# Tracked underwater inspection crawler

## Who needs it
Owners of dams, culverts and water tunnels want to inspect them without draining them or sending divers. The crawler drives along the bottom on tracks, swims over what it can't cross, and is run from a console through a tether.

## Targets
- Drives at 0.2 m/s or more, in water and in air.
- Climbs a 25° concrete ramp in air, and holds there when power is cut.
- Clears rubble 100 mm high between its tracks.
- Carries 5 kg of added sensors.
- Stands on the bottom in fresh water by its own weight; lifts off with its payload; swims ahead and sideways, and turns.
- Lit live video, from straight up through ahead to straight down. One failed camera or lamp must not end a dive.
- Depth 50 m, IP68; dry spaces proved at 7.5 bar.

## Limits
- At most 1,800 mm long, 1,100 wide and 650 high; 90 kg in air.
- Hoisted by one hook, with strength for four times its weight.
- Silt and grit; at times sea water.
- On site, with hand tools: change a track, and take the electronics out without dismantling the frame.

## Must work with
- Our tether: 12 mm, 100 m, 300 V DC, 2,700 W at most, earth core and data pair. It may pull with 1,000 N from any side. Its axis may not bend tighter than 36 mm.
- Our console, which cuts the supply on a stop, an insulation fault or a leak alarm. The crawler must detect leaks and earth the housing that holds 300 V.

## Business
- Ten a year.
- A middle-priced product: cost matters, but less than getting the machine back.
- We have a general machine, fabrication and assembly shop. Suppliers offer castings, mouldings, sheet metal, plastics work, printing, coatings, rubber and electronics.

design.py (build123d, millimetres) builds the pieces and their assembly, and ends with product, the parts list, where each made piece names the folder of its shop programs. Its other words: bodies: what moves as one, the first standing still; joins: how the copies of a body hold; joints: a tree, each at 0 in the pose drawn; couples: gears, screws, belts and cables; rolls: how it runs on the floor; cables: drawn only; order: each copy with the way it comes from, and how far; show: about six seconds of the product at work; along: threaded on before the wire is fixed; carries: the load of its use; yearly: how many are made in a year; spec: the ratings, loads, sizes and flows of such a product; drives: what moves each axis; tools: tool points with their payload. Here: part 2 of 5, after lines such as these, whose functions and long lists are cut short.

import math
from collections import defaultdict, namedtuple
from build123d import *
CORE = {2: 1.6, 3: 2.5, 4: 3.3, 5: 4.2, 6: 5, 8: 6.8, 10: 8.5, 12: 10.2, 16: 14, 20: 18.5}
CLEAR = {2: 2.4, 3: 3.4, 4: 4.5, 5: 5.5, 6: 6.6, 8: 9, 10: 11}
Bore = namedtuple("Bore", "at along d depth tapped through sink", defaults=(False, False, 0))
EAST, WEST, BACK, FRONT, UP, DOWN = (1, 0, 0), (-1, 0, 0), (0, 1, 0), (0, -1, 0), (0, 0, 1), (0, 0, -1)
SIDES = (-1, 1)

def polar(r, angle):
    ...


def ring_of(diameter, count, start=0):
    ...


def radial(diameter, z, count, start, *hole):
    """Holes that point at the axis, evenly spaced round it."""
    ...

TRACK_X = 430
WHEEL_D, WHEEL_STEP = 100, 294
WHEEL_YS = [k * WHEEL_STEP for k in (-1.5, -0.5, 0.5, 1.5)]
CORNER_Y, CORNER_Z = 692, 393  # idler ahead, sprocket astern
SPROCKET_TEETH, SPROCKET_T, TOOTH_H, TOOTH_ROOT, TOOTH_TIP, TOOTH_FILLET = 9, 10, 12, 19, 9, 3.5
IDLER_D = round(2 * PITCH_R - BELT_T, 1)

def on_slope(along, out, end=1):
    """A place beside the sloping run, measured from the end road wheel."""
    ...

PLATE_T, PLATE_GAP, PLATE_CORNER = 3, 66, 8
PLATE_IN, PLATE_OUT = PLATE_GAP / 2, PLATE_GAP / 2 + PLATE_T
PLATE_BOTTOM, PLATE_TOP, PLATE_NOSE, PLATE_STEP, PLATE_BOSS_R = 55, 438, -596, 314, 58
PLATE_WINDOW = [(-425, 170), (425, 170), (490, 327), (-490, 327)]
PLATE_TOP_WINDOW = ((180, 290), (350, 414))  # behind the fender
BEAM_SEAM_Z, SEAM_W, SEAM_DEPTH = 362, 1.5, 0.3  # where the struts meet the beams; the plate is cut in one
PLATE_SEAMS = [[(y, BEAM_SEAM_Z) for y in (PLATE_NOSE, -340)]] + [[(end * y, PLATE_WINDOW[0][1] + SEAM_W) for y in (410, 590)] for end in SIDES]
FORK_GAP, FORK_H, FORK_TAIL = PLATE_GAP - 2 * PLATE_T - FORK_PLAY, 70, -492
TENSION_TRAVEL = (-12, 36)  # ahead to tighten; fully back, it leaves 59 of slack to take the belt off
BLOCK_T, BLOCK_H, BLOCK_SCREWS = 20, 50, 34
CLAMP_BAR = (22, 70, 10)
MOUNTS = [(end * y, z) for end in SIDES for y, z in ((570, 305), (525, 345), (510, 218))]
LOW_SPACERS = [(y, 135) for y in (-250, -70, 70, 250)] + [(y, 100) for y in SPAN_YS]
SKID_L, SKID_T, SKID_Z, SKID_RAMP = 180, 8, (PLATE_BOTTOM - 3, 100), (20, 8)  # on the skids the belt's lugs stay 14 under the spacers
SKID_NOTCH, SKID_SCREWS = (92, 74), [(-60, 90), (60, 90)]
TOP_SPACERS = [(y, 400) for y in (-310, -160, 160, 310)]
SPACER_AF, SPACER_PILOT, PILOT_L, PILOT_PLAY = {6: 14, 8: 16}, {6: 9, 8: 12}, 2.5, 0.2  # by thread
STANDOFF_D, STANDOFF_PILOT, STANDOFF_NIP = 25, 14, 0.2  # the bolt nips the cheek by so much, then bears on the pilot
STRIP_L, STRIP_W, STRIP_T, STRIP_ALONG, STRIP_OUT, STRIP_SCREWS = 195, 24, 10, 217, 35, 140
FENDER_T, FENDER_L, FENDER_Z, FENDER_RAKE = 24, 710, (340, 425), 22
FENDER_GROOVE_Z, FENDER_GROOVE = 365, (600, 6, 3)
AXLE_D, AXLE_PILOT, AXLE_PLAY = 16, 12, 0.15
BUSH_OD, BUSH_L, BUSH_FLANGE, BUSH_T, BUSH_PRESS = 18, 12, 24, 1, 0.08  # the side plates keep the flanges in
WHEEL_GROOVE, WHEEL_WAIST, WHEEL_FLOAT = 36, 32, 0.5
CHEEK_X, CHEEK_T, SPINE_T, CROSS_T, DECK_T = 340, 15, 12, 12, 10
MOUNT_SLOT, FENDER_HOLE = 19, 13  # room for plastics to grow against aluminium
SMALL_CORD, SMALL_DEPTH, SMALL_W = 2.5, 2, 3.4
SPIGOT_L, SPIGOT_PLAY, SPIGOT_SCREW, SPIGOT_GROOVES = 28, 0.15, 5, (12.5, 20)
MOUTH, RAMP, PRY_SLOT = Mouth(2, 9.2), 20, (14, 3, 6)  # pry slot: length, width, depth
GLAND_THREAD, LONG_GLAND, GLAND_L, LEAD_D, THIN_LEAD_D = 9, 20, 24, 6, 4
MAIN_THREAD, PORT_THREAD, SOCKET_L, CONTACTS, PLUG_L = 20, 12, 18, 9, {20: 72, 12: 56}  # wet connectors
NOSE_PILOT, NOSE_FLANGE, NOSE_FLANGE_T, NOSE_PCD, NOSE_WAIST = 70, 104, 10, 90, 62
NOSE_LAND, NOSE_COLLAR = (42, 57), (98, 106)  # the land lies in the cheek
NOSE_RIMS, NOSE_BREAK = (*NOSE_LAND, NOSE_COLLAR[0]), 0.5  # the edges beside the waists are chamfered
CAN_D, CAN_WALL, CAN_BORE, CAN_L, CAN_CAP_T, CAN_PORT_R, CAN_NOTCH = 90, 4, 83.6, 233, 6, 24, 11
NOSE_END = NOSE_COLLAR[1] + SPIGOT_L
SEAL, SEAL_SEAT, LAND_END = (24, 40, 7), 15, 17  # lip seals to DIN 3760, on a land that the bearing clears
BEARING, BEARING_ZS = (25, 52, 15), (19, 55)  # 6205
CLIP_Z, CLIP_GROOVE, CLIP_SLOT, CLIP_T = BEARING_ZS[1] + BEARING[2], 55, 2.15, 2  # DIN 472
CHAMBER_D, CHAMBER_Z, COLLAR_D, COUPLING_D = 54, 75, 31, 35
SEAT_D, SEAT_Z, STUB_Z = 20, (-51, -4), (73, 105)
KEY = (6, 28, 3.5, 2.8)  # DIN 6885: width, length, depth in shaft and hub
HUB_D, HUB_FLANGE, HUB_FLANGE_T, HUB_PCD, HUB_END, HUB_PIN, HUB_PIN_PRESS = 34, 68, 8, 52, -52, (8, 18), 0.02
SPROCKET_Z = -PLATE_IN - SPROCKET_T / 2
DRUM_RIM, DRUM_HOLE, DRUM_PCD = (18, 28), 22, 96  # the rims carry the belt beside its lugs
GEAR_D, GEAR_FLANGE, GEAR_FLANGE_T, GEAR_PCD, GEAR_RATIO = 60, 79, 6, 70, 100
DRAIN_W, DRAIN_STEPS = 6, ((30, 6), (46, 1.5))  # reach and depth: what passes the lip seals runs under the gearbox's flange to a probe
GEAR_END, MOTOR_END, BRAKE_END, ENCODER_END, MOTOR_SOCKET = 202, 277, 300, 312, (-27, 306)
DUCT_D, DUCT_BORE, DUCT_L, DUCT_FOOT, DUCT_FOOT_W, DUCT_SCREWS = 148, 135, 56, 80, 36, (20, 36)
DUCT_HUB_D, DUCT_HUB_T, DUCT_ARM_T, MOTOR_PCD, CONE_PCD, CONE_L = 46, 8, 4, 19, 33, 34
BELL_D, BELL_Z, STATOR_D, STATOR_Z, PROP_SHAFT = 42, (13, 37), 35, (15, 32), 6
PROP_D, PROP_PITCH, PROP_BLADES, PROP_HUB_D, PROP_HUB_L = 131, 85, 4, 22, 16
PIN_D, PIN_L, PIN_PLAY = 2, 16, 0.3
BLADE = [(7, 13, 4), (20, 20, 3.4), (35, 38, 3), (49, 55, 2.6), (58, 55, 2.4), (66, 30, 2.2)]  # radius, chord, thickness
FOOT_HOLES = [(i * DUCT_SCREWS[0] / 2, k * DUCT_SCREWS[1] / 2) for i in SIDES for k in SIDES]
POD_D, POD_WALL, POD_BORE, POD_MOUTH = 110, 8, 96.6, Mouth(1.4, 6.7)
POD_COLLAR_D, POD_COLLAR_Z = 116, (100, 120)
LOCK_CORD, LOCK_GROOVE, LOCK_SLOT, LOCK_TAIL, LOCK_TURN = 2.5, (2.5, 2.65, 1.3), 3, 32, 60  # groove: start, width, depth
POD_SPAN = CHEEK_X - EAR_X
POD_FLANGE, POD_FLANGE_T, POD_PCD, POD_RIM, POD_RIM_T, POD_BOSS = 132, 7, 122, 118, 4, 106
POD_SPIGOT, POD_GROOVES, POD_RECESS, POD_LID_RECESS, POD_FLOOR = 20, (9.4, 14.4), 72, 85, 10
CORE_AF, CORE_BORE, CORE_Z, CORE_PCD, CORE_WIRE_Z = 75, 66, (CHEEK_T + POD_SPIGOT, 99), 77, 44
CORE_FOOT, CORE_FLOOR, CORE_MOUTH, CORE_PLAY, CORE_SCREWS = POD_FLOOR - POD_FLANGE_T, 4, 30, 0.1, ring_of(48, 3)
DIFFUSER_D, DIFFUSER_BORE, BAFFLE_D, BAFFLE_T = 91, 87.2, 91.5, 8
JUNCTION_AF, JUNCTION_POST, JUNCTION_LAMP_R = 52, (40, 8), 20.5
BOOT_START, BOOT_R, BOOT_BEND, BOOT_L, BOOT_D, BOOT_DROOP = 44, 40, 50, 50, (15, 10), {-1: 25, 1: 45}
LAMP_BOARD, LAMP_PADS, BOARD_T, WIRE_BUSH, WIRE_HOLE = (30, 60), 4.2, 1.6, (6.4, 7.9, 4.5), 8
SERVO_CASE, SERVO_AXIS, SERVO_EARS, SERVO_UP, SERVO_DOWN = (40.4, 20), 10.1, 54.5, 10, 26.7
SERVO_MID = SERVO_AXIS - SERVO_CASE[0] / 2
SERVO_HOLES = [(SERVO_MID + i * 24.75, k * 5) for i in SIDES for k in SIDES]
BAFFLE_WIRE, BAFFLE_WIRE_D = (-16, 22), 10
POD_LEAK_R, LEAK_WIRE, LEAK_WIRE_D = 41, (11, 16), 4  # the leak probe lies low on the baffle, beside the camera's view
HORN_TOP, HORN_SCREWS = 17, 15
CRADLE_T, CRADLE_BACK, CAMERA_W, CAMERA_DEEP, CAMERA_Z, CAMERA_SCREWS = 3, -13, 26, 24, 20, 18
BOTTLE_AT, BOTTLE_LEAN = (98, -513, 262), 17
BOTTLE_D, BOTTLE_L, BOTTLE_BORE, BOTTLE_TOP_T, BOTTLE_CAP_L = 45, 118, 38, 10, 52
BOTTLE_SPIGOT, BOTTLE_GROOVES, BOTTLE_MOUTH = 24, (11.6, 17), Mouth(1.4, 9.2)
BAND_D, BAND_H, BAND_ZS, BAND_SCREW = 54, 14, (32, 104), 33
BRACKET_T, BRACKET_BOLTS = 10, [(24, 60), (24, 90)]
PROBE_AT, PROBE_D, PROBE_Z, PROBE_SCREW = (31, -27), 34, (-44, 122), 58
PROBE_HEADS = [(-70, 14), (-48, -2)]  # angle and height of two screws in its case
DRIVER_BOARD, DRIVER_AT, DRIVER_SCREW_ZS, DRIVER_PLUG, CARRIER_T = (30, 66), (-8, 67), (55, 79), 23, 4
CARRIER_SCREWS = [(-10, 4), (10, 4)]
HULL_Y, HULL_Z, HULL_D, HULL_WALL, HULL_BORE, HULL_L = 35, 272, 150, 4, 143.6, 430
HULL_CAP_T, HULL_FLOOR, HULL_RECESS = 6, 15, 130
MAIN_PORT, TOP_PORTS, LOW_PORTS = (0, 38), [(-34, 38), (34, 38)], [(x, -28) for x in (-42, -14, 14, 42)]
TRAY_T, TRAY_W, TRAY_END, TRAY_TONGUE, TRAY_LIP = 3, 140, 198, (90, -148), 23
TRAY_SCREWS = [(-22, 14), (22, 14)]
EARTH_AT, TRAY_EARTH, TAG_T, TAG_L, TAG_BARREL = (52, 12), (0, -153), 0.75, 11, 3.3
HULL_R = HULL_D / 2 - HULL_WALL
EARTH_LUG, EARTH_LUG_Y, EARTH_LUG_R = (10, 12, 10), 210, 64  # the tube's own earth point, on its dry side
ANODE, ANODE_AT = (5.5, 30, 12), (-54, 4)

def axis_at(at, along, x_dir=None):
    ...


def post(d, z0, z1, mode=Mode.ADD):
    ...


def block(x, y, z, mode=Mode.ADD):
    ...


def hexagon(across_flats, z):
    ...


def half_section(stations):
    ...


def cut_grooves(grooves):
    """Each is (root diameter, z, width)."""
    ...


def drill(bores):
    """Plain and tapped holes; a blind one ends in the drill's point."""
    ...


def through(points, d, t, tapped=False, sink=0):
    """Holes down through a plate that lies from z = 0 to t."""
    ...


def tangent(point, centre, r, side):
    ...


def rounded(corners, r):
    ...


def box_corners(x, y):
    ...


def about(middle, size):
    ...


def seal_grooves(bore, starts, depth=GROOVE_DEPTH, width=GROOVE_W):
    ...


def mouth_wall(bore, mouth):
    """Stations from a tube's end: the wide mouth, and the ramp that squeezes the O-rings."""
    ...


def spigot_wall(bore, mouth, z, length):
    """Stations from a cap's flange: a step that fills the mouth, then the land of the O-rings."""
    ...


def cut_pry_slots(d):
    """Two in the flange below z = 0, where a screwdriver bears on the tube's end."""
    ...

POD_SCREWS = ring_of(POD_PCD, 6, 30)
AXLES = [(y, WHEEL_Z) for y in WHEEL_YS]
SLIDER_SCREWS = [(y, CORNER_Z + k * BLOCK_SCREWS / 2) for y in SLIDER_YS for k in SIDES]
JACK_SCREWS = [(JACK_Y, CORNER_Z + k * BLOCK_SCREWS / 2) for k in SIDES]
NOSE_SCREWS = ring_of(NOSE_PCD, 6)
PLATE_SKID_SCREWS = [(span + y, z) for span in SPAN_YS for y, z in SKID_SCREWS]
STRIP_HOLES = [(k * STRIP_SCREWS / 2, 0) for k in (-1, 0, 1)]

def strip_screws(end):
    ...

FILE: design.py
def track_plate_outline():
    def flank(end):
        return [(end * (WHEEL_YS[-1] + 16), PLATE_BOTTOM), on_slope(70, 22, end), on_slope(112, 45, end), on_slope(318, 45, end), on_slope(318, 8, end)]

    boss, hip, crest = (CORNER_Y, CORNER_Z), on_slope(330, -12), (CORNER_Y - 80, PLATE_TOP)
    low, high = tangent(hip, boss, PLATE_BOSS_R, 1), tangent(crest, boss, PLATE_BOSS_R, -1)
    with BuildSketch() as sketch:
        with BuildLine():
            FilletPolyline(high, crest, (PLATE_NOSE, PLATE_TOP), (PLATE_NOSE, PLATE_STEP), (on_slope(318, 8, -1)[0] + 14, PLATE_STEP),
                           *flank(-1)[::-1], *flank(1)[:-1], hip, low, radius=PLATE_CORNER)
            ThreePointArc(low, (CORNER_Y + PLATE_BOSS_R, CORNER_Z), high)
        make_face()
        for window in (PLATE_WINDOW, *[[(end * y, z) for y, z in box_corners(*PLATE_TOP_WINDOW)] for end in SIDES]):
            add(rounded(window, 2 * PLATE_CORNER), mode=Mode.SUBTRACT)
        with Locations(*[(y + sum(TENSION_TRAVEL) / 2, z) for y, z in SLIDER_SCREWS]):
            SlotCenterToCenter(TENSION_TRAVEL[1] - TENSION_TRAVEL[0], CLEAR[6], mode=Mode.SUBTRACT)
        for points, d in (([boss], NOSE_PILOT + PILOT_PLAY), (AXLES, AXLE_PILOT + PILOT_PLAY), (MOUNTS, SPACER_PILOT[8] + PILOT_PLAY),
                          (LOW_SPACERS + TOP_SPACERS, SPACER_PILOT[6] + PILOT_PLAY), (strip_screws(1) + strip_screws(-1) + PLATE_SKID_SCREWS, CLEAR[5]),
                          (JACK_SCREWS + [(CORNER_Y + y, CORNER_Z + z) for y, z in NOSE_SCREWS], CLEAR[6])):
            with Locations(*points):
                Circle(d / 2, mode=Mode.SUBTRACT)
    return sketch.sketch


def make_track_plate():
    with BuildPart() as plate:
        extrude(track_plate_outline(), PLATE_T, dir=UP)
        with BuildSketch(Plane.XY, Plane.XY.offset(PLATE_T - SEAM_DEPTH)):
            for (start, z), (end, _) in PLATE_SEAMS:
                with Locations(((start + end) / 2, z)):
                    SlotCenterToCenter(abs(end - start), SEAM_W)
        extrude(amount=SEAM_DEPTH, mode=Mode.SUBTRACT)
    return plate.part


def make_fork_plate():
    with BuildPart() as plate:
        with BuildSketch():
            add(rounded(box_corners((-CORNER_Y - 24, FORK_TAIL), about(CORNER_Z, FORK_H)), PLATE_CORNER))
            with Locations((-CORNER_Y, CORNER_Z)):
                Circle(AXLE_PILOT / 2 + 0.1, mode=Mode.SUBTRACT)
            with Locations(*SLIDER_SCREWS):
                Circle(CLEAR[6] / 2, mode=Mode.SUBTRACT)
        extrude(amount=PLATE_T, dir=UP)
    return plate.part


def block_holes(length, depth):
    return [Bore((0, k * BLOCK_SCREWS / 2, end * length / 2), (0, 0, -end), 6, depth, True) for k in SIDES for end in SIDES]


SLIDER_HOLES = block_holes(FORK_GAP, 17)
JACK_HOLES = block_holes(PLATE_GAP, 15) + [Bore((BLOCK_T / 2, 0, 0), WEST, 10, BLOCK_T, True, True)]


def make_slider_block():
    with BuildPart() as slider:
        Box(BLOCK_T, BLOCK_H, FORK_GAP)
        drill(SLIDER_HOLES)
    return slider.part


def make_jack_block():
    with BuildPart() as jack:
        Box(BLOCK_T, BLOCK_H, PLATE_GAP)
        drill(JACK_HOLES)
    return jack.part


CLAMP_BAR_HOLES = through([(0, k * BLOCK_SCREWS / 2) for k in SIDES], CLEAR[6], CLAMP_BAR[2])


def make_clamp_bar():
    with BuildPart() as bar:
        Box(*CLAMP_BAR, align=(Align.CENTER, Align.CENTER, Align.MIN))
        drill(CLAMP_BAR_HOLES)
    return bar.part


STRIP_BORES = through(STRIP_HOLES, CLEAR[5], STRIP_T)


def guide_strip_outline():
    return rounded(box_corners(about(0, STRIP_L), about(0, STRIP_W)), 4)


def make_guide_strip():
    with BuildPart() as strip:
        extrude(guide_strip_outline(), STRIP_T, dir=UP)
        drill(STRIP_BORES)
    return strip.part


SKID_HOLES = through(SKID_SCREWS, CLEAR[5], SKID_T)


def skid_outline():
    half, (sole, top), (run, rise), (notch, floor) = SKID_L / 2, SKID_Z, SKID_RAMP, SKID_NOTCH
    rear = [(half - run, sole), (half, sole + rise), (half - run, top), (notch / 2, top), (notch / 2, floor)]
    return rounded(rear + [(-y, z) for y, z in rear[::-1]], 5)


def make_skid():
    """Inside each track plate, beside the lugs: it carries the belt where a kerb lifts it between two wheels."""
    with BuildPart() as skid:
        extrude(skid_outline(), SKID_T, dir=UP)
        drill(SKID_HOLES)
    return skid.part


def fender_outline():
    half, (low, high) = FENDER_L / 2, FENDER_Z
    return rounded([(-half, low), (half, low), (half, high - FENDER_RAKE), (half - FENDER_RAKE, high), (FENDER_RAKE - half, high),
                    (-half, high - FENDER_RAKE)], 6)


FENDER_HOLES = through(TOP_SPACERS, FENDER_HOLE, FENDER_T)


def make_fender():
    with BuildPart() as fender:
        extrude(fender_outline(), FENDER_T, dir=UP)
        with BuildSketch(Plane.XY.offset(FENDER_T)):
            with Locations((0, FENDER_GROOVE_Z)):
                SlotOverall(*FENDER_GROOVE[:2])
        extrude(amount=-FENDER_GROOVE[2], mode=Mode.SUBTRACT)
        drill(FENDER_HOLES)
    return fender.part


def end_threads(z0, z1, low=6, high=6, depth=(15, 15)):
    return [Bore((0, 0, z0), UP, low, depth[0], True), Bore((0, 0, z1), DOWN, high, depth[1], True)]


def spacer_section(m):
    pilot, corners, tip = SPACER_PILOT[m], SPACER_AF[m] / math.cos(math.radians(30)) + 1, PLATE_GAP + PILOT_L
    return [(0, -PILOT_L), (pilot, -PILOT_L, 0.4), (pilot, 0), (corners, 0), (corners, PLATE_GAP), (pilot, PLATE_GAP), (pilot, tip, 0.4), (0, tip)]


SPACER_THREADS = {m: end_threads(-PILOT_L, PLATE_GAP + PILOT_L, m, m, depth) for m, depth in ((6, (17, 17)), (8, (23, 17)))}
STANDOFF_L, STANDOFF_TIP = TRACK_X - PLATE_OUT - CHEEK_X - CHEEK_T, STANDOFF_NIP - CHEEK_T
STANDOFF_SECTION = [(CLEAR[8], STANDOFF_TIP), (STANDOFF_PILOT, STANDOFF_TIP, 0.4), (STANDOFF_PILOT, 0), (STANDOFF_D, 0, 0.5),
                    (STANDOFF_D, STANDOFF_L, 0.5), (CLEAR[8], STANDOFF_L)]


def spacer(m):
    """Hexagon bar, which a spanner holds; its pilots stand in the plates."""
    with BuildPart() as bar:
        revolve(half_section(spacer_section(m)), Axis.Z)
        extrude(hexagon(SPACER_AF[m], -PILOT_L), PLATE_GAP + 2 * PILOT_L, mode=Mode.INTERSECT)
        drill(SPACER_THREADS[m])
    return bar.part


def make_spacer():
    return spacer(6)


def make_mount_spacer():
    return spacer(8)


def make_standoff():
    with BuildPart() as standoff:
        revolve(half_section(STANDOFF_SECTION), Axis.Z)
    return standoff.part


def axle_section(gap):
    d, half, tip = AXLE_D - AXLE_PLAY, gap / 2, gap / 2 + PLATE_T - 0.5
    return [(0, -tip), (AXLE_PILOT, -tip, 0.4), (AXLE_PILOT, -half), (d, -half, 0.4), (d, half, 0.4), (AXLE_PILOT, half), (AXLE_PILOT, tip, 0.4), (0, tip)]


def axle_threads(gap):
    tip = gap / 2 + PLATE_T - 0.5
    return end_threads(-tip, tip, 8, 8, (18, 18))


def axle(gap):
    with BuildPart() as pin:
        revolve(half_section(axle_section(gap)), Axis.Z)
        drill(axle_threads(gap))
    return pin.part


def make_wheel_axle():
    return axle(PLATE_GAP)


def make_idler_axle():
    return axle(FORK_GAP)


def wheel_half(gap):
    return gap / 2 - WHEEL_FLOAT - BUSH_T


def wheel_section(d, gap):
    half = wheel_half(gap)
    return [(BUSH_OD, -half, 0.5), (d, -half, 1.5), (d, half, 1.5), (BUSH_OD, half, 0.5)]


WHEEL_GROOVES = [(WHEEL_WAIST, -WHEEL_GROOVE / 2, WHEEL_GROOVE)]


def wheel(d, gap):
    with BuildPart() as disc:
        revolve(half_section(wheel_section(d, gap)), Axis.Z)
        cut_grooves(WHEEL_GROOVES)
    return disc.part


def make_road_wheel():
    return wheel(WHEEL_D, PLATE_GAP)


def make_idler():
    return wheel(IDLER_D, FORK_GAP)


# ================================================================ track drive
HUB_PINS, OUTER_SCREWS, INNER_SCREWS = (ring_of(HUB_PCD, 3, start) for start in (90, 130, 170))  # the pins carry the torque
SPROCKET_HOLES = through(OUTER_SCREWS + INNER_SCREWS, CLEAR[5], SPROCKET_T) + through(HUB_PINS, HUB_PIN[0], SPROCKET_T)


def sprocket_outline():
    root = IDLER_D / 2
    with BuildSketch() as sketch:
        Circle(root)
        with PolarLocations(0, SPROCKET_TEETH, 90):
            Polygon((root - 2, -TOOTH_ROOT / 2), (root + TOOTH_H, -TOOTH_TIP / 2), (root + TOOTH_H, TOOTH_TIP / 2), (root - 2, TOOTH_ROOT / 2), align=None)
        fillet([v for v in sketch.vertices() if abs(v.Y) > 0.01], TOOTH_FILLET)
        Circle(HUB_D / 2 + 0.05, mode=Mode.SUBTRACT)
    return sketch.sketch


def make_sprocket():
    with BuildPart() as sprocket:
        extrude(sprocket_outline(), SPROCKET_T, dir=UP)
        drill(SPROCKET_HOLES)
    return sprocket.part


HUB_FACE = SPROCKET_Z + SPROCKET_T
HUB_BACK = HUB_FACE + HUB_FLANGE_T
HUB_SECTION = [(SEAT_D, HUB_END, 0.5), (HUB_D, HUB_END, 0.5), (HUB_D, HUB_FACE), (HUB_FLANGE, HUB_FACE, 0.5), (HUB_FLANGE, HUB_BACK, 0.5),
               (HUB_D, HUB_BACK), (HUB_D, SEAT_Z[1], 0.5), (SEAT_D, SEAT_Z[1], 0.3)]
HUB_THREADS = [Bore((x, y, HUB_FACE), UP, 5, HUB_FLANGE_T, True, True) for x, y in OUTER_SCREWS + INNER_SCREWS]
HUB_PIN_HOLES = [Bore((x, y, HUB_FACE), UP, HUB_PIN[0] - HUB_PIN_PRESS, HUB_FLANGE_T, through=True) for x, y in HUB_PINS]


def make_sprocket_hub():
    with BuildPart() as hub:
        revolve(half_section(HUB_SECTION), Axis.Z)
        block((0, SEAT_D / 2 + KEY[3]), about(0, KEY[0]), (HUB_END, SEAT_Z[1]), Mode.SUBTRACT)
        drill(HUB_THREADS + HUB_PIN_HOLES)
    return hub.part


INNER_DRUM_L, OUTER_DRUM_L = DRUM_RIM[1] - SPROCKET_T / 2 - HUB_FLANGE_T, DRUM_RIM[1] - SPROCKET_T / 2


def drum_section(length):
    """A boss from z = 0, which stays under the belt's lugs, and the rim at its end."""
    bore, rim = HUB_D + 0.1, length - DRUM_RIM[1] + DRUM_RIM[0]
    return [(bore, 0, 0.5), (HUB_FLANGE, 0, 0.5), (HUB_FLANGE, rim), (IDLER_D, rim, 1), (IDLER_D, length, 1), (bore, length, 0.5)]


def drum_holes(length):
    return through(ring_of(HUB_PCD, 3), CLEAR[5], length) + [
        Bore((x, y, length), DOWN, DRUM_HOLE, DRUM_RIM[1] - DRUM_RIM[0], through=True) for x, y in ring_of(DRUM_PCD, SPROCKET_TEETH)]


def drum(length):
    with BuildPart() as disc:
        revolve(half_section(drum_section(length)), Axis.Z)
        drill(drum_holes(length))
    return disc.part


def make_inner_drum():
    return drum(INNER_DRUM_L)


def make_outer_drum():
    return drum(OUTER_DRUM_L)


SHAFT_COLLAR, SHAFT_D, JOURNAL = (BEARING_ZS[0] + BEARING[2], BEARING_ZS[1]), SEAT_D - 0.02, BEARING[0] + 0.01  # k5
LAND_START = SEAT_Z[1] + 1.5  # a ramp leads the seals' lips on
SHAFT_SECTION = [(0, SEAT_Z[0]), (SHAFT_D, SEAT_Z[0], 0.8), (SHAFT_D, SEAT_Z[1]), (SEAL[0] - 1, SEAT_Z[1]), (SEAL[0], LAND_START), (SEAL[0], LAND_END),
                 (JOURNAL, LAND_END + 1), (JOURNAL, SHAFT_COLLAR[0]), (COLLAR_D, SHAFT_COLLAR[0], 0.3), (COLLAR_D, SHAFT_COLLAR[1], 0.3),
                 (JOURNAL, SHAFT_COLLAR[1]), (JOURNAL, STUB_Z[0], 0.8), (SHAFT_D, STUB_Z[0]), (SHAFT_D, STUB_Z[1], 0.5), (0, STUB_Z[1])]
SHAFT_THREAD = [Bore((0, 0, SEAT_Z[0]), UP, 8, 20, True)]
KEY_FLOOR, KEY_ZS = SEAT_D / 2 - KEY[2], (SEAT_Z[1] - 4 - KEY[1] / 2, sum(STUB_Z) / 2)


def make_output_shaft():
    with BuildPart() as shaft:
        revolve(half_section(SHAFT_SECTION), Axis.Z)
        with BuildSketch(Plane.YZ.offset(KEY_FLOOR)):
            with Locations(*[(0, z) for z in KEY_ZS]):
                SlotOverall(KEY[1], KEY[0], rotation=90)
        extrude(amount=KEY[0], mode=Mode.SUBTRACT)
        drill(SHAFT_THREAD)
    return shaft.part


CAN_STEP, NOSE_BACK = CAN_BORE + MOUTH.wider - SPIGOT_PLAY, PLATE_T + NOSE_FLANGE_T
NOSE_SECTION = [(SEAL[1], 0, 0.8), (NOSE_PILOT, 0, 0.5), (NOSE_PILOT, PLATE_T), (NOSE_FLANGE, PLATE_T, 0.5), (NOSE_FLANGE, NOSE_BACK, 0.5), (CAN_D, NOSE_BACK),
                (CAN_D, NOSE_COLLAR[1], 0.3), *spigot_wall(CAN_BORE, MOUTH, NOSE_COLLAR[1], SPIGOT_L), (CHAMBER_D, NOSE_END, 0.5), (CHAMBER_D, CHAMBER_Z),
                (BEARING[1], CHAMBER_Z, 0.8), (BEARING[1], BEARING_ZS[0]), (35, BEARING_ZS[0]), (35, SEAL_SEAT), (SEAL[1], SEAL_SEAT)]
NOSE_WAIST_GROOVES = [(NOSE_WAIST, start, end - start) for start, end in ((NOSE_BACK, NOSE_LAND[0]), (NOSE_LAND[1], NOSE_COLLAR[0]))]
NOSE_GROOVES = seal_grooves(CAN_BORE, [NOSE_COLLAR[1] + z for z in SPIGOT_GROOVES])
GEAR_SCREWS = ring_of(GEAR_PCD, 4, 45)
NOSE_HOLES = ([Bore((x, y, PLATE_T), UP, 6, NOSE_FLANGE_T, True, True) for x, y in NOSE_SCREWS]
              + [Bore((x, y, NOSE_END), DOWN, 4, 12, True) for x, y in GEAR_SCREWS]
              + radial(CAN_STEP, NOSE_COLLAR[1] + SPIGOT_SCREW, 4, 45, 4, 9, True))


def make_bearing_housing():
    with BuildPart() as housing:
        revolve(half_section(NOSE_SECTION), Axis.Z)
        cut_grooves(NOSE_WAIST_GROOVES + NOSE_GROOVES)
        rims = housing.edges().filter_by(GeomType.CIRCLE).filter_by(lambda e: math.isclose(e.radius, CAN_D / 2))
        chamfer([rim for rim in rims if round(rim.arc_center.Z, 3) in NOSE_RIMS], NOSE_BREAK)
        post(CLIP_GROOVE, CLIP_Z, CLIP_Z + CLIP_SLOT, Mode.SUBTRACT)
        for reach, depth in DRAIN_STEPS:
            with BuildSketch(Plane.XY.offset(NOSE_END)):
                with Locations((0, -reach / 2)):
                    SlotCenterToCenter(reach, DRAIN_W, rotation=90)
            extrude(amount=-depth, mode=Mode.SUBTRACT)
        drill(NOSE_HOLES)
    return housing.part


def tube_section(d, wall, bore, length, seat, mouth=MOUTH):
    """The seats are bored well out of the raw tube, so that they clean up."""
    end = mouth_wall(bore, mouth) + [(bore, seat), (d - 2 * wall, seat + 3)]
    return [(d, 0), (d, length), *[(across, length - z, *chamfer) for across, z, *chamfer in end], *end[::-1]]


def tube_holes(d, wall, length):
    return [h for z in (SPIGOT_SCREW, length - SPIGOT_SCREW) for h in radial(d, z, 4, 45, CLEAR[4], wall, False, True)]


CAN_SECTION, CAN_HOLES = tube_section(CAN_D, CAN_WALL, CAN_BORE, CAN_L, SPIGOT_L + 1), tube_holes(CAN_D, CAN_WALL, CAN_L)


def make_motor_tube():
    with BuildPart() as tube:
        revolve(half_section(CAN_SECTION), Axis.Z)
        drill(CAN_HOLES)
    return tube.part


def cap_section(d, t, bore, recess, floor):
    """A flange below z = 0 and a hollow spigot above it."""
    return [(0, -t), (d, -t, 1), (d, 0), *spigot_wall(bore, MOUTH, 0, SPIGOT_L), (recess, SPIGOT_L, 0.5), (recess, floor - t), (0, floor - t)]


CAN_CAP_SECTION, CAN_CAP_GROOVES = cap_section(CAN_D, CAN_CAP_T, CAN_BORE, 68, HULL_FLOOR), seal_grooves(CAN_BORE, SPIGOT_GROOVES)
CAN_FLOOR = NOSE_COLLAR[1] + CAN_L + CAN_CAP_T - HULL_FLOOR
CAN_CAP_PORTS = [Bore((0, k * CAN_PORT_R, -CAN_CAP_T), UP, 10, HULL_FLOOR, True, True) for k in SIDES]
CAN_CAP_HOLES = radial(CAN_STEP, SPIGOT_SCREW, 4, 45, 4, 9, True)


def make_motor_cap():
    with BuildPart() as cap:
        revolve(half_section(CAN_CAP_SECTION), Axis.Z)
        cut_grooves(CAN_CAP_GROOVES)
        cut_pry_slots(CAN_D)
        drill(CAN_CAP_PORTS + CAN_CAP_HOLES)
    return cap.part


def make_gearbox():
    with BuildPart() as gearbox:
        post(CHAMBER_D - 0.03, NOSE_END - 3, NOSE_END)
        post(GEAR_FLANGE, NOSE_END, NOSE_END + GEAR_FLANGE_T)
        post(GEAR_D, NOSE_END, GEAR_END)
        post(20.1, NOSE_END - 3, NOSE_END + 18, Mode.SUBTRACT)
        post(48.1, NOSE_END + 18, GEAR_END, Mode.SUBTRACT)
        drill([Bore((x, y, NOSE_END), UP, CLEAR[4], GEAR_FLANGE_T, through=True) for x, y in GEAR_SCREWS])
    return gearbox.part


def make_gearbox_output():
    with BuildPart() as output:
        post(SHAFT_D, STUB_Z[1] + 1, NOSE_END - 3)
        block((0, KEY_FLOOR + KEY[0]), about(0, KEY[0]), (STUB_Z[1] + 2, NOSE_END - 5))  # its key
        post(20, NOSE_END - 3, NOSE_END + 18.1)
        post(48, NOSE_END + 18.1, GEAR_END - 0.1)  # the three planet carriers
        post(10, GEAR_END - 16, GEAR_END, Mode.SUBTRACT)
    return output.part


def make_motor_case():
    with BuildPart() as case:
        post(57, GEAR_END, MOTOR_END)
        post(51, GEAR_END + 9, MOTOR_END - 9, Mode.SUBTRACT)
        post(8.05, GEAR_END, MOTOR_END, Mode.SUBTRACT)
        block((-30, 30), (-6, 6), (MOTOR_END - 0.5, MOTOR_END), Mode.SUBTRACT)
    return case.part


def make_motor_stator():
    with BuildPart() as stator:
        post(51, GEAR_END + 16, MOTOR_END - 16)
        post(47, GEAR_END + 10, MOTOR_END - 10)
        post(27, GEAR_END, MOTOR_END, Mode.SUBTRACT)
    return stator.part


def make_motor_rotor():
    with BuildPart() as rotor:
        post(8, GEAR_END - 15, ENCODER_END - 5)
        post(26, GEAR_END + 16, MOTOR_END - 16)
        post(34, MOTOR_END + 2, MOTOR_END + 6)  # brake disc
        post(16, BRAKE_END + 2, ENCODER_END - 5)  # encoder magnet
    return rotor.part


def make_motor_brake():
    with BuildPart() as brake:
        post(48, MOTOR_END, BRAKE_END)
        post(36, MOTOR_END + 1.9, MOTOR_END + 6.1, Mode.SUBTRACT)
        post(10, MOTOR_END, BRAKE_END, Mode.SUBTRACT)
    return brake.part


def make_motor_encoder():
    with BuildPart() as encoder:
        post(40, BRAKE_END, ENCODER_END)
        block((MOTOR_SOCKET[0] - 6, -15), about(0, 16), about(MOTOR_SOCKET[1], 10))  # keyed socket for motor, brake and encoder
        post(18, BRAKE_END, ENCODER_END - 4, Mode.SUBTRACT)
    return encoder.part


def make_coupling():
    with BuildPart() as coupling:
        post(COUPLING_D, STUB_Z[0], NOSE_END - 4)
        post(SEAT_D, STUB_Z[0], NOSE_END, Mode.SUBTRACT)
        block((0, SEAT_D / 2 + KEY[3]), about(0, KEY[0]), (STUB_Z[0], NOSE_END), Mode.SUBTRACT)
    return coupling.part


def make_lip_seal():
    d, outer, w = SEAL[0] - 0.6, SEAL[1] + 0.3, SEAL[2]  # as sold: the lip and the rubber rim both press
    with BuildPart() as seal:
        revolve(half_section([(d + 3, 0), (outer, 0, 0.5), (outer, w, 0.5), (outer - 4, w), (outer - 4, 2), (d + 5, 2), (d + 5, w - 0.5),
                              (d + 3, w - 0.5), (d, w - 2), (d + 3, 2)]), Axis.Z)
    return seal.part


def make_circlip():
    with BuildPart() as clip:
        with BuildSketch():
            Circle(CLIP_GROOVE / 2)
            with Locations((0, -0.9)):
                Circle(CLIP_GROOVE / 2 - 3.8, mode=Mode.SUBTRACT)
            with Locations((-6.6, -23), (6.6, -23)):
                Circle(2.7)
                Circle(1.25, mode=Mode.SUBTRACT)
            Rectangle(7.6, CLIP_GROOVE, align=(Align.CENTER, Align.MAX), mode=Mode.SUBTRACT)
        extrude(amount=CLIP_T)
    return clip.part


def make_key():
    with BuildPart() as key:
        with BuildSketch():
            SlotOverall(KEY[1], KEY[0])
        extrude(amount=KEY[0])
    return key.part


def make_bush():
    with BuildPart() as bush:
        revolve(half_section([(AXLE_D, BUSH_T - BUSH_L), (BUSH_OD + BUSH_PRESS, BUSH_T - BUSH_L, 0.5), (BUSH_OD + BUSH_PRESS, 0), (BUSH_FLANGE, 0),
                              (BUSH_FLANGE, BUSH_T),
                              (AXLE_D, BUSH_T, 0.3)]), Axis.Z)
    return bush.part


# ================================================================ thruster
MOTOR_SCREWS, CONE_SCREWS = ring_of(MOTOR_PCD, 4), ring_of(CONE_PCD, 2, 45)

def make_duct():
    outer, inner = DUCT_D / 2, DUCT_BORE / 2
    with BuildPart() as duct:
        with BuildSketch(Plane.XZ):
            with BuildLine():
                Polyline((inner, 16), (inner, DUCT_L - 6), (inner + 1.5, DUCT_L), (outer - 2, DUCT_L))
                ThreePointArc((outer - 2, DUCT_L), (outer - 0.4, DUCT_L / 2), (outer, 0))
                Line((outer, 0), (outer - 3, 0))
                ThreePointArc((outer - 3, 0), (inner + 0.9, 8), (inner, 16))
            make_face()
        revolve(axis=Axis.Z)
        with BuildSketch():
            add(rounded(box_corners(about(0, DUCT_FOOT_W), (-DUCT_FOOT, -inner + 4)), 0))
            Circle(outer - 2.5, mode=Mode.SUBTRACT)
        extrude(amount=DUCT_L - 2)
        with BuildSketch():
            Circle(DUCT_HUB_D / 2)
            for angle in (45, 135):
                Rectangle(DUCT_D - 4, DUCT_ARM_T, rotation=angle)
            with Locations(*MOTOR_SCREWS):
                Circle(CLEAR[3] / 2, mode=Mode.SUBTRACT)
            with Locations(*CONE_SCREWS):
                Circle(1.15, mode=Mode.SUBTRACT)
            Circle(LEAD_D / 2 + 1, mode=Mode.SUBTRACT)
        extrude(amount=DUCT_HUB_T)
        with Locations(*[axis_at((x, -DUCT_FOOT, DUCT_L / 2 + z), FRONT) for x, z in FOOT_HOLES]):
            Hole(1.65, 11)
    return duct.part


def make_motor_cone():
    r = DUCT_HUB_D / 2
    with BuildPart() as cone:
        with BuildSketch(Plane.XZ):
            with BuildLine():
                Polyline((7, CONE_L), (LEAD_D / 2 + 0.5, CONE_L), (LEAD_D / 2 + 0.5, 0), (r, 0), (r, 7))
                ThreePointArc((r, 7), (18.5, 22.5), (7, CONE_L))
            make_face()
        revolve(axis=Axis.Z)
        with Locations(*MOTOR_SCREWS):
            post(6.6, 0, 3.6, Mode.SUBTRACT)
        with Locations(*[(x, -y) for x, y in CONE_SCREWS]):
            post(CLEAR[3], 0, CONE_L, Mode.SUBTRACT)
        with BuildSketch(Plane.XY.offset(6)):
            with PolarLocations(CONE_PCD / 2 + 5, 2, -45):
                SlotCenterToCenter(10, 7)
        extrude(amount=CONE_L, mode=Mode.SUBTRACT)
    return cone.part


def propeller(hand):
    with BuildPart() as blade:
        for r, chord, thick in BLADE:
            with BuildSketch(Plane.YZ.offset(r)):
                with Locations((0, PROP_HUB_L / 2)):
                    SlotOverall(chord, thick, rotation=hand * math.degrees(math.atan2(PROP_PITCH, 2 * math.pi * r)))
        loft()
        post(PROP_D, -PROP_HUB_L, 2 * PROP_HUB_L, Mode.INTERSECT)
    with BuildPart() as prop:
        with PolarLocations(0, PROP_BLADES, 45):
            add(blade.part)
        post(PROP_HUB_D, 0, PROP_HUB_L)
        post(PROP_SHAFT + PIN_PLAY, 0, PROP_HUB_L, Mode.SUBTRACT)
        block(about(0, PIN_L + 2 * PIN_PLAY), about(0, PIN_D + PIN_PLAY), (0, PIN_D + 2 * PIN_PLAY), Mode.SUBTRACT)
    return prop.part


def make_right_propeller():
    return propeller(1)


def make_left_propeller():
    return propeller(-1)


def make_thruster_base():
    with BuildPart() as base:
        post(STATOR_D, DUCT_HUB_T, DUCT_HUB_T + 4.5)
        post(12, DUCT_HUB_T, STATOR_Z[1] + 1.9)  # bearing tube with its two polymer bushes
        post(PROP_SHAFT + 0.06, DUCT_HUB_T + 4, BELL_Z[1], Mode.SUBTRACT)
        with Locations(*MOTOR_SCREWS):
            post(3, DUCT_HUB_T, DUCT_HUB_T + 4.5, Mode.SUBTRACT)
    return base.part


def make_thruster_stator():
    with BuildPart() as stator:
        post(STATOR_D, *STATOR_Z)
        post(12, *STATOR_Z, Mode.SUBTRACT)
        with Locations((0, 0, sum(STATOR_Z) / 2)):
            with PolarLocations(STATOR_D / 2, 12):
                Box(14, 1.4, STATOR_Z[1] - STATOR_Z[0], mode=Mode.SUBTRACT)
    return stator.part


PROP_TOP = BELL_Z[1] + PROP_HUB_L
PIN_PLACE = axis_at((-PIN_L / 2, 0, BELL_Z[1] + PIN_D / 2 + PIN_PLAY), EAST)


def make_thruster_bell():
    with BuildPart() as bell:
        revolve(half_section([(0, BELL_Z[0]), (PROP_SHAFT, BELL_Z[0]), (PROP_SHAFT, BELL_Z[1] - 3), (STATOR_D + 1, BELL_Z[1] - 3),
                              (STATOR_D + 1, BELL_Z[0]), (BELL_D, BELL_Z[0]),
                              (BELL_D, BELL_Z[1] - 1, 1), (PROP_HUB_D - 4, BELL_Z[1] - 1), (PROP_HUB_D - 4, BELL_Z[1]), (PROP_SHAFT, BELL_Z[1]),
                              (PROP_SHAFT, PROP_TOP + 8.5, 0.5), (0, PROP_TOP + 8.5)]), Axis.Z)
        with Locations(PIN_PLACE):
            post(PIN_D, 0, PIN_L, Mode.SUBTRACT)
    return bell.part


def make_pin(d, length):
    with BuildPart() as pin:
        revolve(half_section([(0, 0), (d, 0, 0.1 * d), (d, length, 0.1 * d), (0, length)]), Axis.Z)
    return pin.part


# ================================================================ lamp and camera pod
POD_TUBE_L, LOCK_D = POD_SPAN - CHEEK_T - POD_RIM_T, POD_BORE + POD_MOUTH.wider
POD_TUBE_SECTION = tube_section(POD_D, POD_WALL, POD_BORE, POD_TUBE_L, POD_SPIGOT + 1, POD_MOUTH)
LOCK_ZS = [z + k * (LOCK_GROOVE[0] + LOCK_GROOVE[1] / 2) for z, k in ((0, 1), (POD_TUBE_L, -1))]
LOCK_OUTER, LOCK_SLOT_FLOOR = LOCK_D + 2 * LOCK_GROOVE[2], LOCK_D / 2 - LOCK_GROOVE[2] - 0.2


def pod_cap_grooves(z):
    """For the two O-rings and the locking cord, where the tube ends at z."""
    return (seal_grooves(POD_BORE, [z + start for start in POD_GROOVES], SMALL_DEPTH, SMALL_W)
            + seal_grooves(LOCK_D, [z + LOCK_GROOVE[0]], LOCK_GROOVE[2], LOCK_GROOVE[1]))


INNER_CAP_SECTION = [(0, -POD_FLANGE_T), (POD_FLANGE, -POD_FLANGE_T, 1), (POD_FLANGE, 0), (POD_D, 0), (POD_D, CHEEK_T, 0.5),
                     *spigot_wall(POD_BORE, POD_MOUTH, CHEEK_T, POD_SPIGOT), (POD_RECESS, CORE_Z[0], 0.5), (POD_RECESS, CORE_FOOT), (0, CORE_FOOT)]
INNER_CAP_PORT = Bore((0, 0, -POD_FLANGE_T), UP, 16, POD_FLOOR, True, True)
INNER_CAP_HOLES = [Bore((x, y, -POD_FLANGE_T), UP, CLEAR[4], POD_FLANGE_T, through=True) for x, y in POD_SCREWS]
INNER_CAP_THREADS = [Bore((x, y, CORE_FOOT), DOWN, 3, 5.5, True) for x, y in CORE_SCREWS]
OUTER_CAP_FACE, OUTER_CAP_FLOOR = -POD_RIM_T - CHEEK_T + 2, 5
OUTER_CAP_SECTION = [(0, OUTER_CAP_FACE), (POD_BOSS, OUTER_CAP_FACE, 1), (POD_BOSS, -POD_RIM_T), (POD_RIM, -POD_RIM_T, 0.5), (POD_RIM, 0, 0.5),
                     *spigot_wall(POD_BORE, POD_MOUTH, 0, POD_SPIGOT), (POD_LID_RECESS, POD_SPIGOT, 0.5),
                     (POD_LID_RECESS, OUTER_CAP_FACE + OUTER_CAP_FLOOR), (0, OUTER_CAP_FACE + OUTER_CAP_FLOOR)]
OUTER_CAP_PORT = Bore((0, 0, OUTER_CAP_FACE), UP, 4, OUTER_CAP_FLOOR, True, True)  # for the vacuum test
INNER_CAP_GROOVES, OUTER_CAP_GROOVES = pod_cap_grooves(CHEEK_T), pod_cap_grooves(0)
POD_COLLAR_L = POD_COLLAR_Z[1] - POD_COLLAR_Z[0]
POD_COLLAR_SECTION = [(POD_D + 0.2, 0, 0.5), (POD_COLLAR_D, 0, 1), (POD_COLLAR_D, POD_COLLAR_L, 1), (POD_D + 0.2, POD_COLLAR_L, 0.5)]


def make_pod_tube():
    with BuildPart() as tube:
        revolve(half_section(POD_TUBE_SECTION), Axis.Z)
        for z in LOCK_ZS:  # a groove for the locking cord, and the slot that it is fed through
            post(LOCK_OUTER, *about(z, LOCK_GROOVE[1]), Mode.SUBTRACT)
            with BuildSketch(Plane.XZ.offset(-LOCK_SLOT_FLOOR)):
                with Locations((-LOCK_TAIL / 2, z)):
                    SlotCenterToCenter(LOCK_TAIL, LOCK_SLOT)
            extrude(amount=-POD_WALL, mode=Mode.SUBTRACT)
    return tube.part


def make_pod_collar():
    with BuildPart() as collar:
        revolve(half_section(POD_COLLAR_SECTION), Axis.Z)
    return collar.part


def make_locking_cord():
    """It lies half in the tube and half in the cap; its tail stands out of the slot."""
    with BuildPart() as cord:
        with BuildSketch(Plane.YZ) as section:
            with Locations((LOCK_D / 2, 0)):
                Circle(LOCK_CORD / 2)
        revolve(section.sketch, Axis((0, 0, 0), DOWN), 330)
        extrude(section.sketch, LOCK_TAIL, dir=WEST)
    return cord.part


def make_pod_inner_cap():
    with BuildPart() as cap:
        revolve(half_section(INNER_CAP_SECTION), Axis.Z)
        cut_grooves(INNER_CAP_GROOVES)
        drill([INNER_CAP_PORT] + INNER_CAP_HOLES + INNER_CAP_THREADS)
    return cap.part


def make_pod_outer_cap():
    with BuildPart() as cap:
        revolve(half_section(OUTER_CAP_SECTION), Axis.Z)
        cut_grooves(OUTER_CAP_GROOVES)
        drill([OUTER_CAP_PORT])
    return cap.part


CORE_CORNERS, CORE_SPIGOT, CORE_SHOULDER = CORE_AF / math.cos(math.radians(30)), POD_RECESS - CORE_PLAY, CORE_Z[0] + 2 * CORE_PLAY
CORE_SECTION = [(CORE_MOUTH, CORE_FOOT, 0.5), (CORE_SPIGOT, CORE_FOOT, 0.8), (CORE_SPIGOT, CORE_SHOULDER), (CORE_CORNERS + 1, CORE_SHOULDER),
                (CORE_CORNERS + 1, CORE_Z[1]), (CORE_BORE, CORE_Z[1], 0.5), (CORE_BORE, CORE_FOOT + CORE_FLOOR), (CORE_MOUTH, CORE_FOOT + CORE_FLOOR)]
BAFFLE_SCREWS = ring_of(CORE_PCD, 3)
CORE_WIRE_HOLES = radial(CORE_AF, CORE_WIRE_Z, 6, 30, WIRE_HOLE, (CORE_AF - CORE_BORE) / 2, False, True)
CORE_HOLES = [Bore((x, y, CORE_Z[1]), DOWN, 3, 8, True) for x, y in BAFFLE_SCREWS] + CORE_WIRE_HOLES + [
    Bore((x, y, CORE_FOOT), UP, CLEAR[3], CORE_FLOOR, through=True) for x, y in CORE_SCREWS]


def make_lamp_core():
    with BuildPart() as core:
        revolve(half_section(CORE_SECTION), Axis.Z)
        extrude(hexagon(CORE_AF, 0), POD_SPAN, mode=Mode.INTERSECT)
        drill(CORE_HOLES)
    return core.part


DIFFUSER_L = CORE_Z[1] - CORE_Z[0] - 0.3
DIFFUSER_SECTION = [(DIFFUSER_BORE, 0, 0.3), (DIFFUSER_D, 0, 0.3), (DIFFUSER_D, DIFFUSER_L, 0.3), (DIFFUSER_BORE, DIFFUSER_L, 0.3)]


def make_diffuser():
    with BuildPart() as sleeve:
        revolve(half_section(DIFFUSER_SECTION), Axis.Z)
    return sleeve.part


BAFFLE_WINDOW = box_corners(about(SERVO_MID, SERVO_CASE[0] + 0.6), about(0, SERVO_CASE[1] + 0.6))
BAFFLE_HOLES = through(BAFFLE_SCREWS, CLEAR[3], BAFFLE_T) + through([BAFFLE_WIRE], BAFFLE_WIRE_D, BAFFLE_T) + through(SERVO_HOLES, 3, BAFFLE_T, True)
BAFFLE_HOLES += through([(LEAK_WIRE[0], k * LEAK_WIRE[1]) for k in SIDES], LEAK_WIRE_D, BAFFLE_T)  # one for each hand of pod


def baffle_outline():
    with BuildSketch() as sketch:
        Circle(BAFFLE_D / 2)
        add(rounded(BAFFLE_WINDOW, 2), mode=Mode.SUBTRACT)
    return sketch.sketch


def make_baffle():
    with BuildPart() as baffle:
        extrude(baffle_outline(), BAFFLE_T, dir=UP)
        drill(BAFFLE_HOLES)
    return baffle.part


HORN_HOLES = ring_of(HORN_SCREWS, 2, 90)
CAMERA_HOLES = [(k * CAMERA_SCREWS / 2, CAMERA_Z) for k in SIDES]
CAMERA_BACK = CRADLE_BACK + CRADLE_T


def make_camera_cradle():
    with BuildPart() as cradle:
        with BuildSketch():
            Circle(CAMERA_W / 2)
            add(rounded(box_corners((CRADLE_BACK, 0), about(0, CAMERA_W)), 0))
            with Locations(*HORN_HOLES):
                Circle(CLEAR[3] / 2, mode=Mode.SUBTRACT)
        extrude(amount=CRADLE_T)
        with BuildSketch(Plane.YZ.offset(CRADLE_BACK)):
            add(rounded(box_corners(about(0, CAMERA_W), (0, CAMERA_Z + 8)), 0))
            with Locations(*CAMERA_HOLES):
                Circle(CLEAR[2] / 2, mode=Mode.SUBTRACT)
        extrude(amount=CRADLE_T)
    return cradle.part


def make_camera():
    with BuildPart() as camera:
        block((CAMERA_BACK, CAMERA_BACK + CAMERA_DEEP), about(0, CAMERA_W), about(CAMERA_Z, CAMERA_W))
        fillet(camera.edges().filter_by(Axis.X), 2)
        with Locations(axis_at((CAMERA_BACK + CAMERA_DEEP, 0, CAMERA_Z), EAST)):
            post(14, 0, 14)
            post(18, 14, 21)
            post(13, 20, 21, Mode.SUBTRACT)
        with Locations(*[axis_at((CAMERA_BACK, y, z), WEST) for y, z in CAMERA_HOLES]):
            Hole(1, 5)
    return camera.part


def make_servo_case():
    with BuildPart() as case:
        block(about(SERVO_MID, SERVO_CASE[0]), about(0, SERVO_CASE[1]), (-SERVO_DOWN, SERVO_UP))
        fillet(case.edges().filter_by(Axis.Z), 1.5)
        with BuildSketch():
            with Locations((SERVO_MID, 0)):
                RectangleRounded(SERVO_EARS, SERVO_CASE[1] - 1, 1.6)
            with Locations(*SERVO_HOLES):
                Circle(CLEAR[3] / 2, mode=Mode.SUBTRACT)
        extrude(amount=2.5)
        post(13, SERVO_UP, SERVO_UP + 1.6)
        post(6, SERVO_UP - 6, SERVO_UP + 1.6, Mode.SUBTRACT)
    return case.part


def make_servo_horn():
    with BuildPart() as horn:
        post(5.9, SERVO_UP - 5.9, HORN_TOP)
        post(9, SERVO_UP + 1.7, HORN_TOP)
        post(21, HORN_TOP - 3.5, HORN_TOP)
        with Locations(*HORN_HOLES):
            post(3, HORN_TOP - 3.5, HORN_TOP, Mode.SUBTRACT)
    return horn.part


def make_pod_socket():
    with BuildPart() as socket:
        post(16, -POD_FLOOR - 2, 0)
        extrude(hexagon(24, 0), 9)
        post(20, 9, 24)
        post(13, 14, 24, Mode.SUBTRACT)
    return socket.part


BOOT_WAY = Vector(math.sin(math.radians(BOOT_BEND)), 0, math.cos(math.radians(BOOT_BEND)))
BOOT_KNEE = Vector(BOOT_R * (1 - BOOT_WAY.Z), 0, BOOT_START + BOOT_R * BOOT_WAY.X)


def make_pod_plug():
    with BuildPart() as plug:
        post(12.9, 14, 24)
        post(19, 24, BOOT_START)
        with BuildSketch(Plane.XY.offset(BOOT_START)):
            Circle(BOOT_D[0] / 2)
        revolve(axis=Axis((BOOT_R, 0, BOOT_START), BACK), revolution_arc=BOOT_BEND)
        with Locations(axis_at(BOOT_KNEE, BOOT_WAY)):
            Cone(BOOT_D[0] / 2, BOOT_D[1] / 2, BOOT_L, align=(Align.CENTER, Align.CENTER, Align.MIN))
    return plug.part


def make_locking_sleeve():
    with BuildPart() as sleeve:
        revolve(half_section([(20, 12), (26, 12, 1), (26, 38, 1.5), (19, 38), (19, 24), (20, 24)]), Axis.Z)
        with Locations((0, 0, 27)):
            with PolarLocations(13.6, 12):
                Cylinder(1.5, 16, mode=Mode.SUBTRACT)
    return sleeve.part


def board(size, holes=(), d=3.2):
    with BuildPart() as pcb:
        with BuildSketch():
            RectangleRounded(*size, 2)
            if holes:
                with Locations(*holes):
                    Circle(d / 2, mode=Mode.SUBTRACT)
        extrude(amount=BOARD_T)
    return pcb.part


def make_lamp_board():
    return board(LAMP_BOARD)


JUNCTION_Z = CORE_FOOT + CORE_FLOOR + JUNCTION_POST[0]


def make_junction_board():
    with BuildPart() as pcb:
        with BuildSketch() as outline:
            RegularPolygon(JUNCTION_AF / 2, 6, major_radius=False)
            fillet(outline.vertices(), 4)
            with Locations(*CORE_SCREWS):
                Circle(1.6, mode=Mode.SUBTRACT)
        extrude(amount=BOARD_T)
    return pcb.part


# ================================================================ lamp driver bottles and altimeter
BOTTLE_STEP, BOTTLE_DEPTH = BOTTLE_BORE + BOTTLE_MOUTH.wider - SPIGOT_PLAY, BOTTLE_L - BOTTLE_TOP_T
BOTTLE_SECTION = [(BOTTLE_D, 0), (BOTTLE_D, BOTTLE_L, 2), (0, BOTTLE_L), (0, BOTTLE_DEPTH), (BOTTLE_BORE, BOTTLE_DEPTH),
                  *mouth_wall(BOTTLE_BORE, BOTTLE_MOUTH)[::-1]]
BOTTLE_PORT = Bore((0, 0, BOTTLE_L), DOWN, 10, BOTTLE_TOP_T, True, True)
BOTTLE_HOLES = radial(BOTTLE_D, SPIGOT_SCREW, 3, 90, CLEAR[4], (BOTTLE_D - BOTTLE_BORE) / 2, False, True)
BOTTLE_CAP_SECTION = [(0, -BOTTLE_CAP_L), (26, -BOTTLE_CAP_L), (38, -BOTTLE_CAP_L + 3), (BOTTLE_D, -BOTTLE_CAP_L + 11), (BOTTLE_D, -14),
                      (BOTTLE_D - 3, -11), (BOTTLE_D - 3, 0), *spigot_wall(BOTTLE_BORE, BOTTLE_MOUTH, 0, BOTTLE_SPIGOT), (0, BOTTLE_SPIGOT)]
BOTTLE_CAP_GROOVES = seal_grooves(BOTTLE_BORE, BOTTLE_GROOVES, SMALL_DEPTH, SMALL_W)
BOTTLE_CAP_PORT = Bore((0, 0, -BOTTLE_CAP_L), UP, 10, LONG_GLAND + 2, True)
BOTTLE_CAP_HOLES = radial(BOTTLE_STEP, SPIGOT_SCREW, 3, 90, 4, 9, True) + [Bore((x, y, BOTTLE_SPIGOT), DOWN, 2.3, 11) for x, y in CARRIER_SCREWS]


def make_bottle():
    with BuildPart() as bottle:
        revolve(half_section(BOTTLE_SECTION), Axis.Z)
        drill([BOTTLE_PORT] + BOTTLE_HOLES)
    return bottle.part


def make_bottle_cap():
    with BuildPart() as cap:
        revolve(half_section(BOTTLE_CAP_SECTION), Axis.Z)
        cut_grooves(BOTTLE_CAP_GROOVES)
        post(CORE[10], -BOTTLE_CAP_L, BOTTLE_SPIGOT, Mode.SUBTRACT)
        drill([BOTTLE_CAP_PORT] + BOTTLE_CAP_HOLES)
    return cap.part


def make_board_carrier():
    face, base = DRIVER_AT[0], BOTTLE_SPIGOT
    with BuildPart() as carrier:
        with BuildSketch(Plane.XY.offset(base)):
            Circle(BOTTLE_BORE / 2 - 1.5)
            Circle(CORE[10] / 2, mode=Mode.SUBTRACT)
            with Locations(*CARRIER_SCREWS):
                Circle(CLEAR[3] / 2, mode=Mode.SUBTRACT)
        extrude(amount=CARRIER_T)
        block((-5, 5), (face - 8, face - 3), (base, DRIVER_SCREW_ZS[1] + 5))
        for z in DRIVER_SCREW_ZS:
            with BuildSketch(Plane.YZ):
                Polygon((face - 3, z - 8), (face, z - 4), (face, z + 5), (face - 3, z + 5), align=None)
            extrude(amount=4, both=True)
            with Locations(axis_at((0, face, z), BACK)):
                Hole(1.15, 9)
    return carrier.part


DRIVER_HOLES = [(0, z - DRIVER_AT[1]) for z in DRIVER_SCREW_ZS]


def make_lamp_driver_board():
    return board(DRIVER_BOARD, DRIVER_HOLES)


def bracket(side, bands, probe):
    """A foot for the spine and slit bands for a bottle; x is across the robot."""
    root, x = side * SPINE_T / 2, side * BOTTLE_AT[0]
    with BuildPart() as holder:
        block((root, root + side * BRACKET_T), (-8, BRACKET_BOLTS[0][0] + 10), (BAND_ZS[0], BAND_ZS[1] + BAND_H))
        block((root + side * 46, root + side * 62), (-5, 5), (BAND_ZS[0], bands[-1] + BAND_H + (0 if probe else 10)))
        if len(bands) == 1:
            with BuildSketch(Plane.XZ):
                add(rounded([(root, BAND_ZS[0]), (root + side * 62, BAND_ZS[0]), (root + side * BRACKET_T, BAND_ZS[1] + BAND_H),
                             (root, BAND_ZS[1] + BAND_H)], 0))
            extrude(amount=4, both=True)
        for z in bands:
            with BuildSketch(Plane.XY.offset(z)):
                add(rounded(box_corners(sorted((root, x)), (-8, 8)), 0))
                add(rounded(box_corners(about(x, 16), (0, BAND_SCREW + 7)), 2))
                with Locations((x, 0)):
                    Circle(BAND_D / 2)
                    Circle(BOTTLE_D / 2, mode=Mode.SUBTRACT)
                    Rectangle(2, BAND_D, align=(Align.CENTER, Align.MIN), mode=Mode.SUBTRACT)
                if probe:
                    add(rounded(box_corners((PROBE_AT[0], PROBE_SCREW + 6), (PROBE_AT[1] - 8, PROBE_AT[1] + 13)), 2))
                    with Locations(PROBE_AT):
                        Circle(PROBE_D / 2 + 5)
                        Circle(PROBE_D / 2, mode=Mode.SUBTRACT)
                        Rectangle(PROBE_SCREW + 7 - PROBE_AT[0], 2, align=(Align.MIN, Align.CENTER), mode=Mode.SUBTRACT)
            extrude(amount=BAND_H)
        drill([Bore((x - 8, BAND_SCREW, z + BAND_H / 2), EAST, CLEAR[4], 16, through=True) for z in bands])
        drill([Bore((root, y, z), (side, 0, 0), CLEAR[5], BRACKET_T, through=True) for y, z in BRACKET_BOLTS])
        if probe:
            drill([Bore((PROBE_SCREW, PROBE_AT[1] - 8, z + BAND_H / 2), BACK, d, depth, through=True)
                   for z in bands for d, depth in ((CLEAR[4], 7), (3.3, 21))])
    return holder.part


def make_right_bracket():
    return bracket(1, BAND_ZS, True)


def make_left_bracket():
    return bracket(-1, BAND_ZS[:1], False)


def make_altimeter():
    with BuildPart() as probe:
        post(PROBE_D, *PROBE_Z)
        fillet(probe.edges().sort_by(Axis.Z)[0], 9)
        post(12, PROBE_Z[1], PROBE_Z[1] + 10)
        with Locations(*[axis_at((0, 0, z), (*polar(1, angle), 0)) for angle, z in PROBE_HEADS]):
            post(6.5, PROBE_D / 2 - 3, PROBE_D / 2, Mode.SUBTRACT)
            post(5.5, PROBE_D / 2 - 3, PROBE_D / 2 - 1)
    return probe.part


# ================================================================ electronics housing
HULL_STEP = HULL_BORE + MOUTH.wider - SPIGOT_PLAY
HULL_SECTION, HULL_HOLES = tube_section(HULL_D, HULL_WALL, HULL_BORE, HULL_L, SPIGOT_L + 1), tube_holes(HULL_D, HULL_WALL, HULL_L)
HULL_CAP_SECTION, HULL_CAP_GROOVES = cap_section(HULL_D, HULL_CAP_T, HULL_BORE, HULL_RECESS, HULL_FLOOR), seal_grooves(HULL_BORE, SPIGOT_GROOVES)
HULL_CAP_PORTS = [Bore((x, y, -HULL_CAP_T), UP, MAIN_THREAD if (x, y) == MAIN_PORT else PORT_THREAD, HULL_FLOOR, True, True)
                  for x, y in [MAIN_PORT] + TOP_PORTS + LOW_PORTS]
HULL_CAP_HOLES = radial(HULL_STEP, SPIGOT_SCREW, 4, 45, 4, 9, True) + [
    Bore((x, y, HULL_FLOOR - HULL_CAP_T), DOWN, 4, 9.5, True) for x, y in TRAY_SCREWS + [EARTH_AT]] + [
    Bore((*ANODE_AT, -HULL_CAP_T), UP, 5, 8.5, True)]
EARTH_LUG_MID = math.sqrt(HULL_R ** 2 - (EARTH_LUG[0] / 2) ** 2) - EARTH_LUG[1] / 2  # two of its edges lie on the bore
EARTH_LUG_HOLE = through([(0, EARTH_LUG_R - EARTH_LUG_MID)], 4, EARTH_LUG[2], True)


def make_housing_tube():
    with BuildPart() as tube:
        revolve(half_section(HULL_SECTION), Axis.Z)
        drill(HULL_HOLES)
    return tube.part


def make_earth_lug():
    with BuildPart() as lug:
        Box(*EARTH_LUG, align=(Align.CENTER, Align.CENTER, Align.MIN))
        drill(EARTH_LUG_HOLE)
    return lug.part


def make_housing_cap():
    with BuildPart() as cap:
        revolve(half_section(HULL_CAP_SECTION), Axis.Z)
        cut_grooves(HULL_CAP_GROOVES)
        cut_pry_slots(HULL_D)
        drill(HULL_CAP_PORTS + HULL_CAP_HOLES)
    return cap.part


def module_screws(module):
    """Where each screw's head lies in the tray, and the way it faces."""
    return [((x + a, y + b, -TRAY_T if side > 0 else 0), (0, 0, -side)) for x, y, side in module.places for a, b in module.holes]
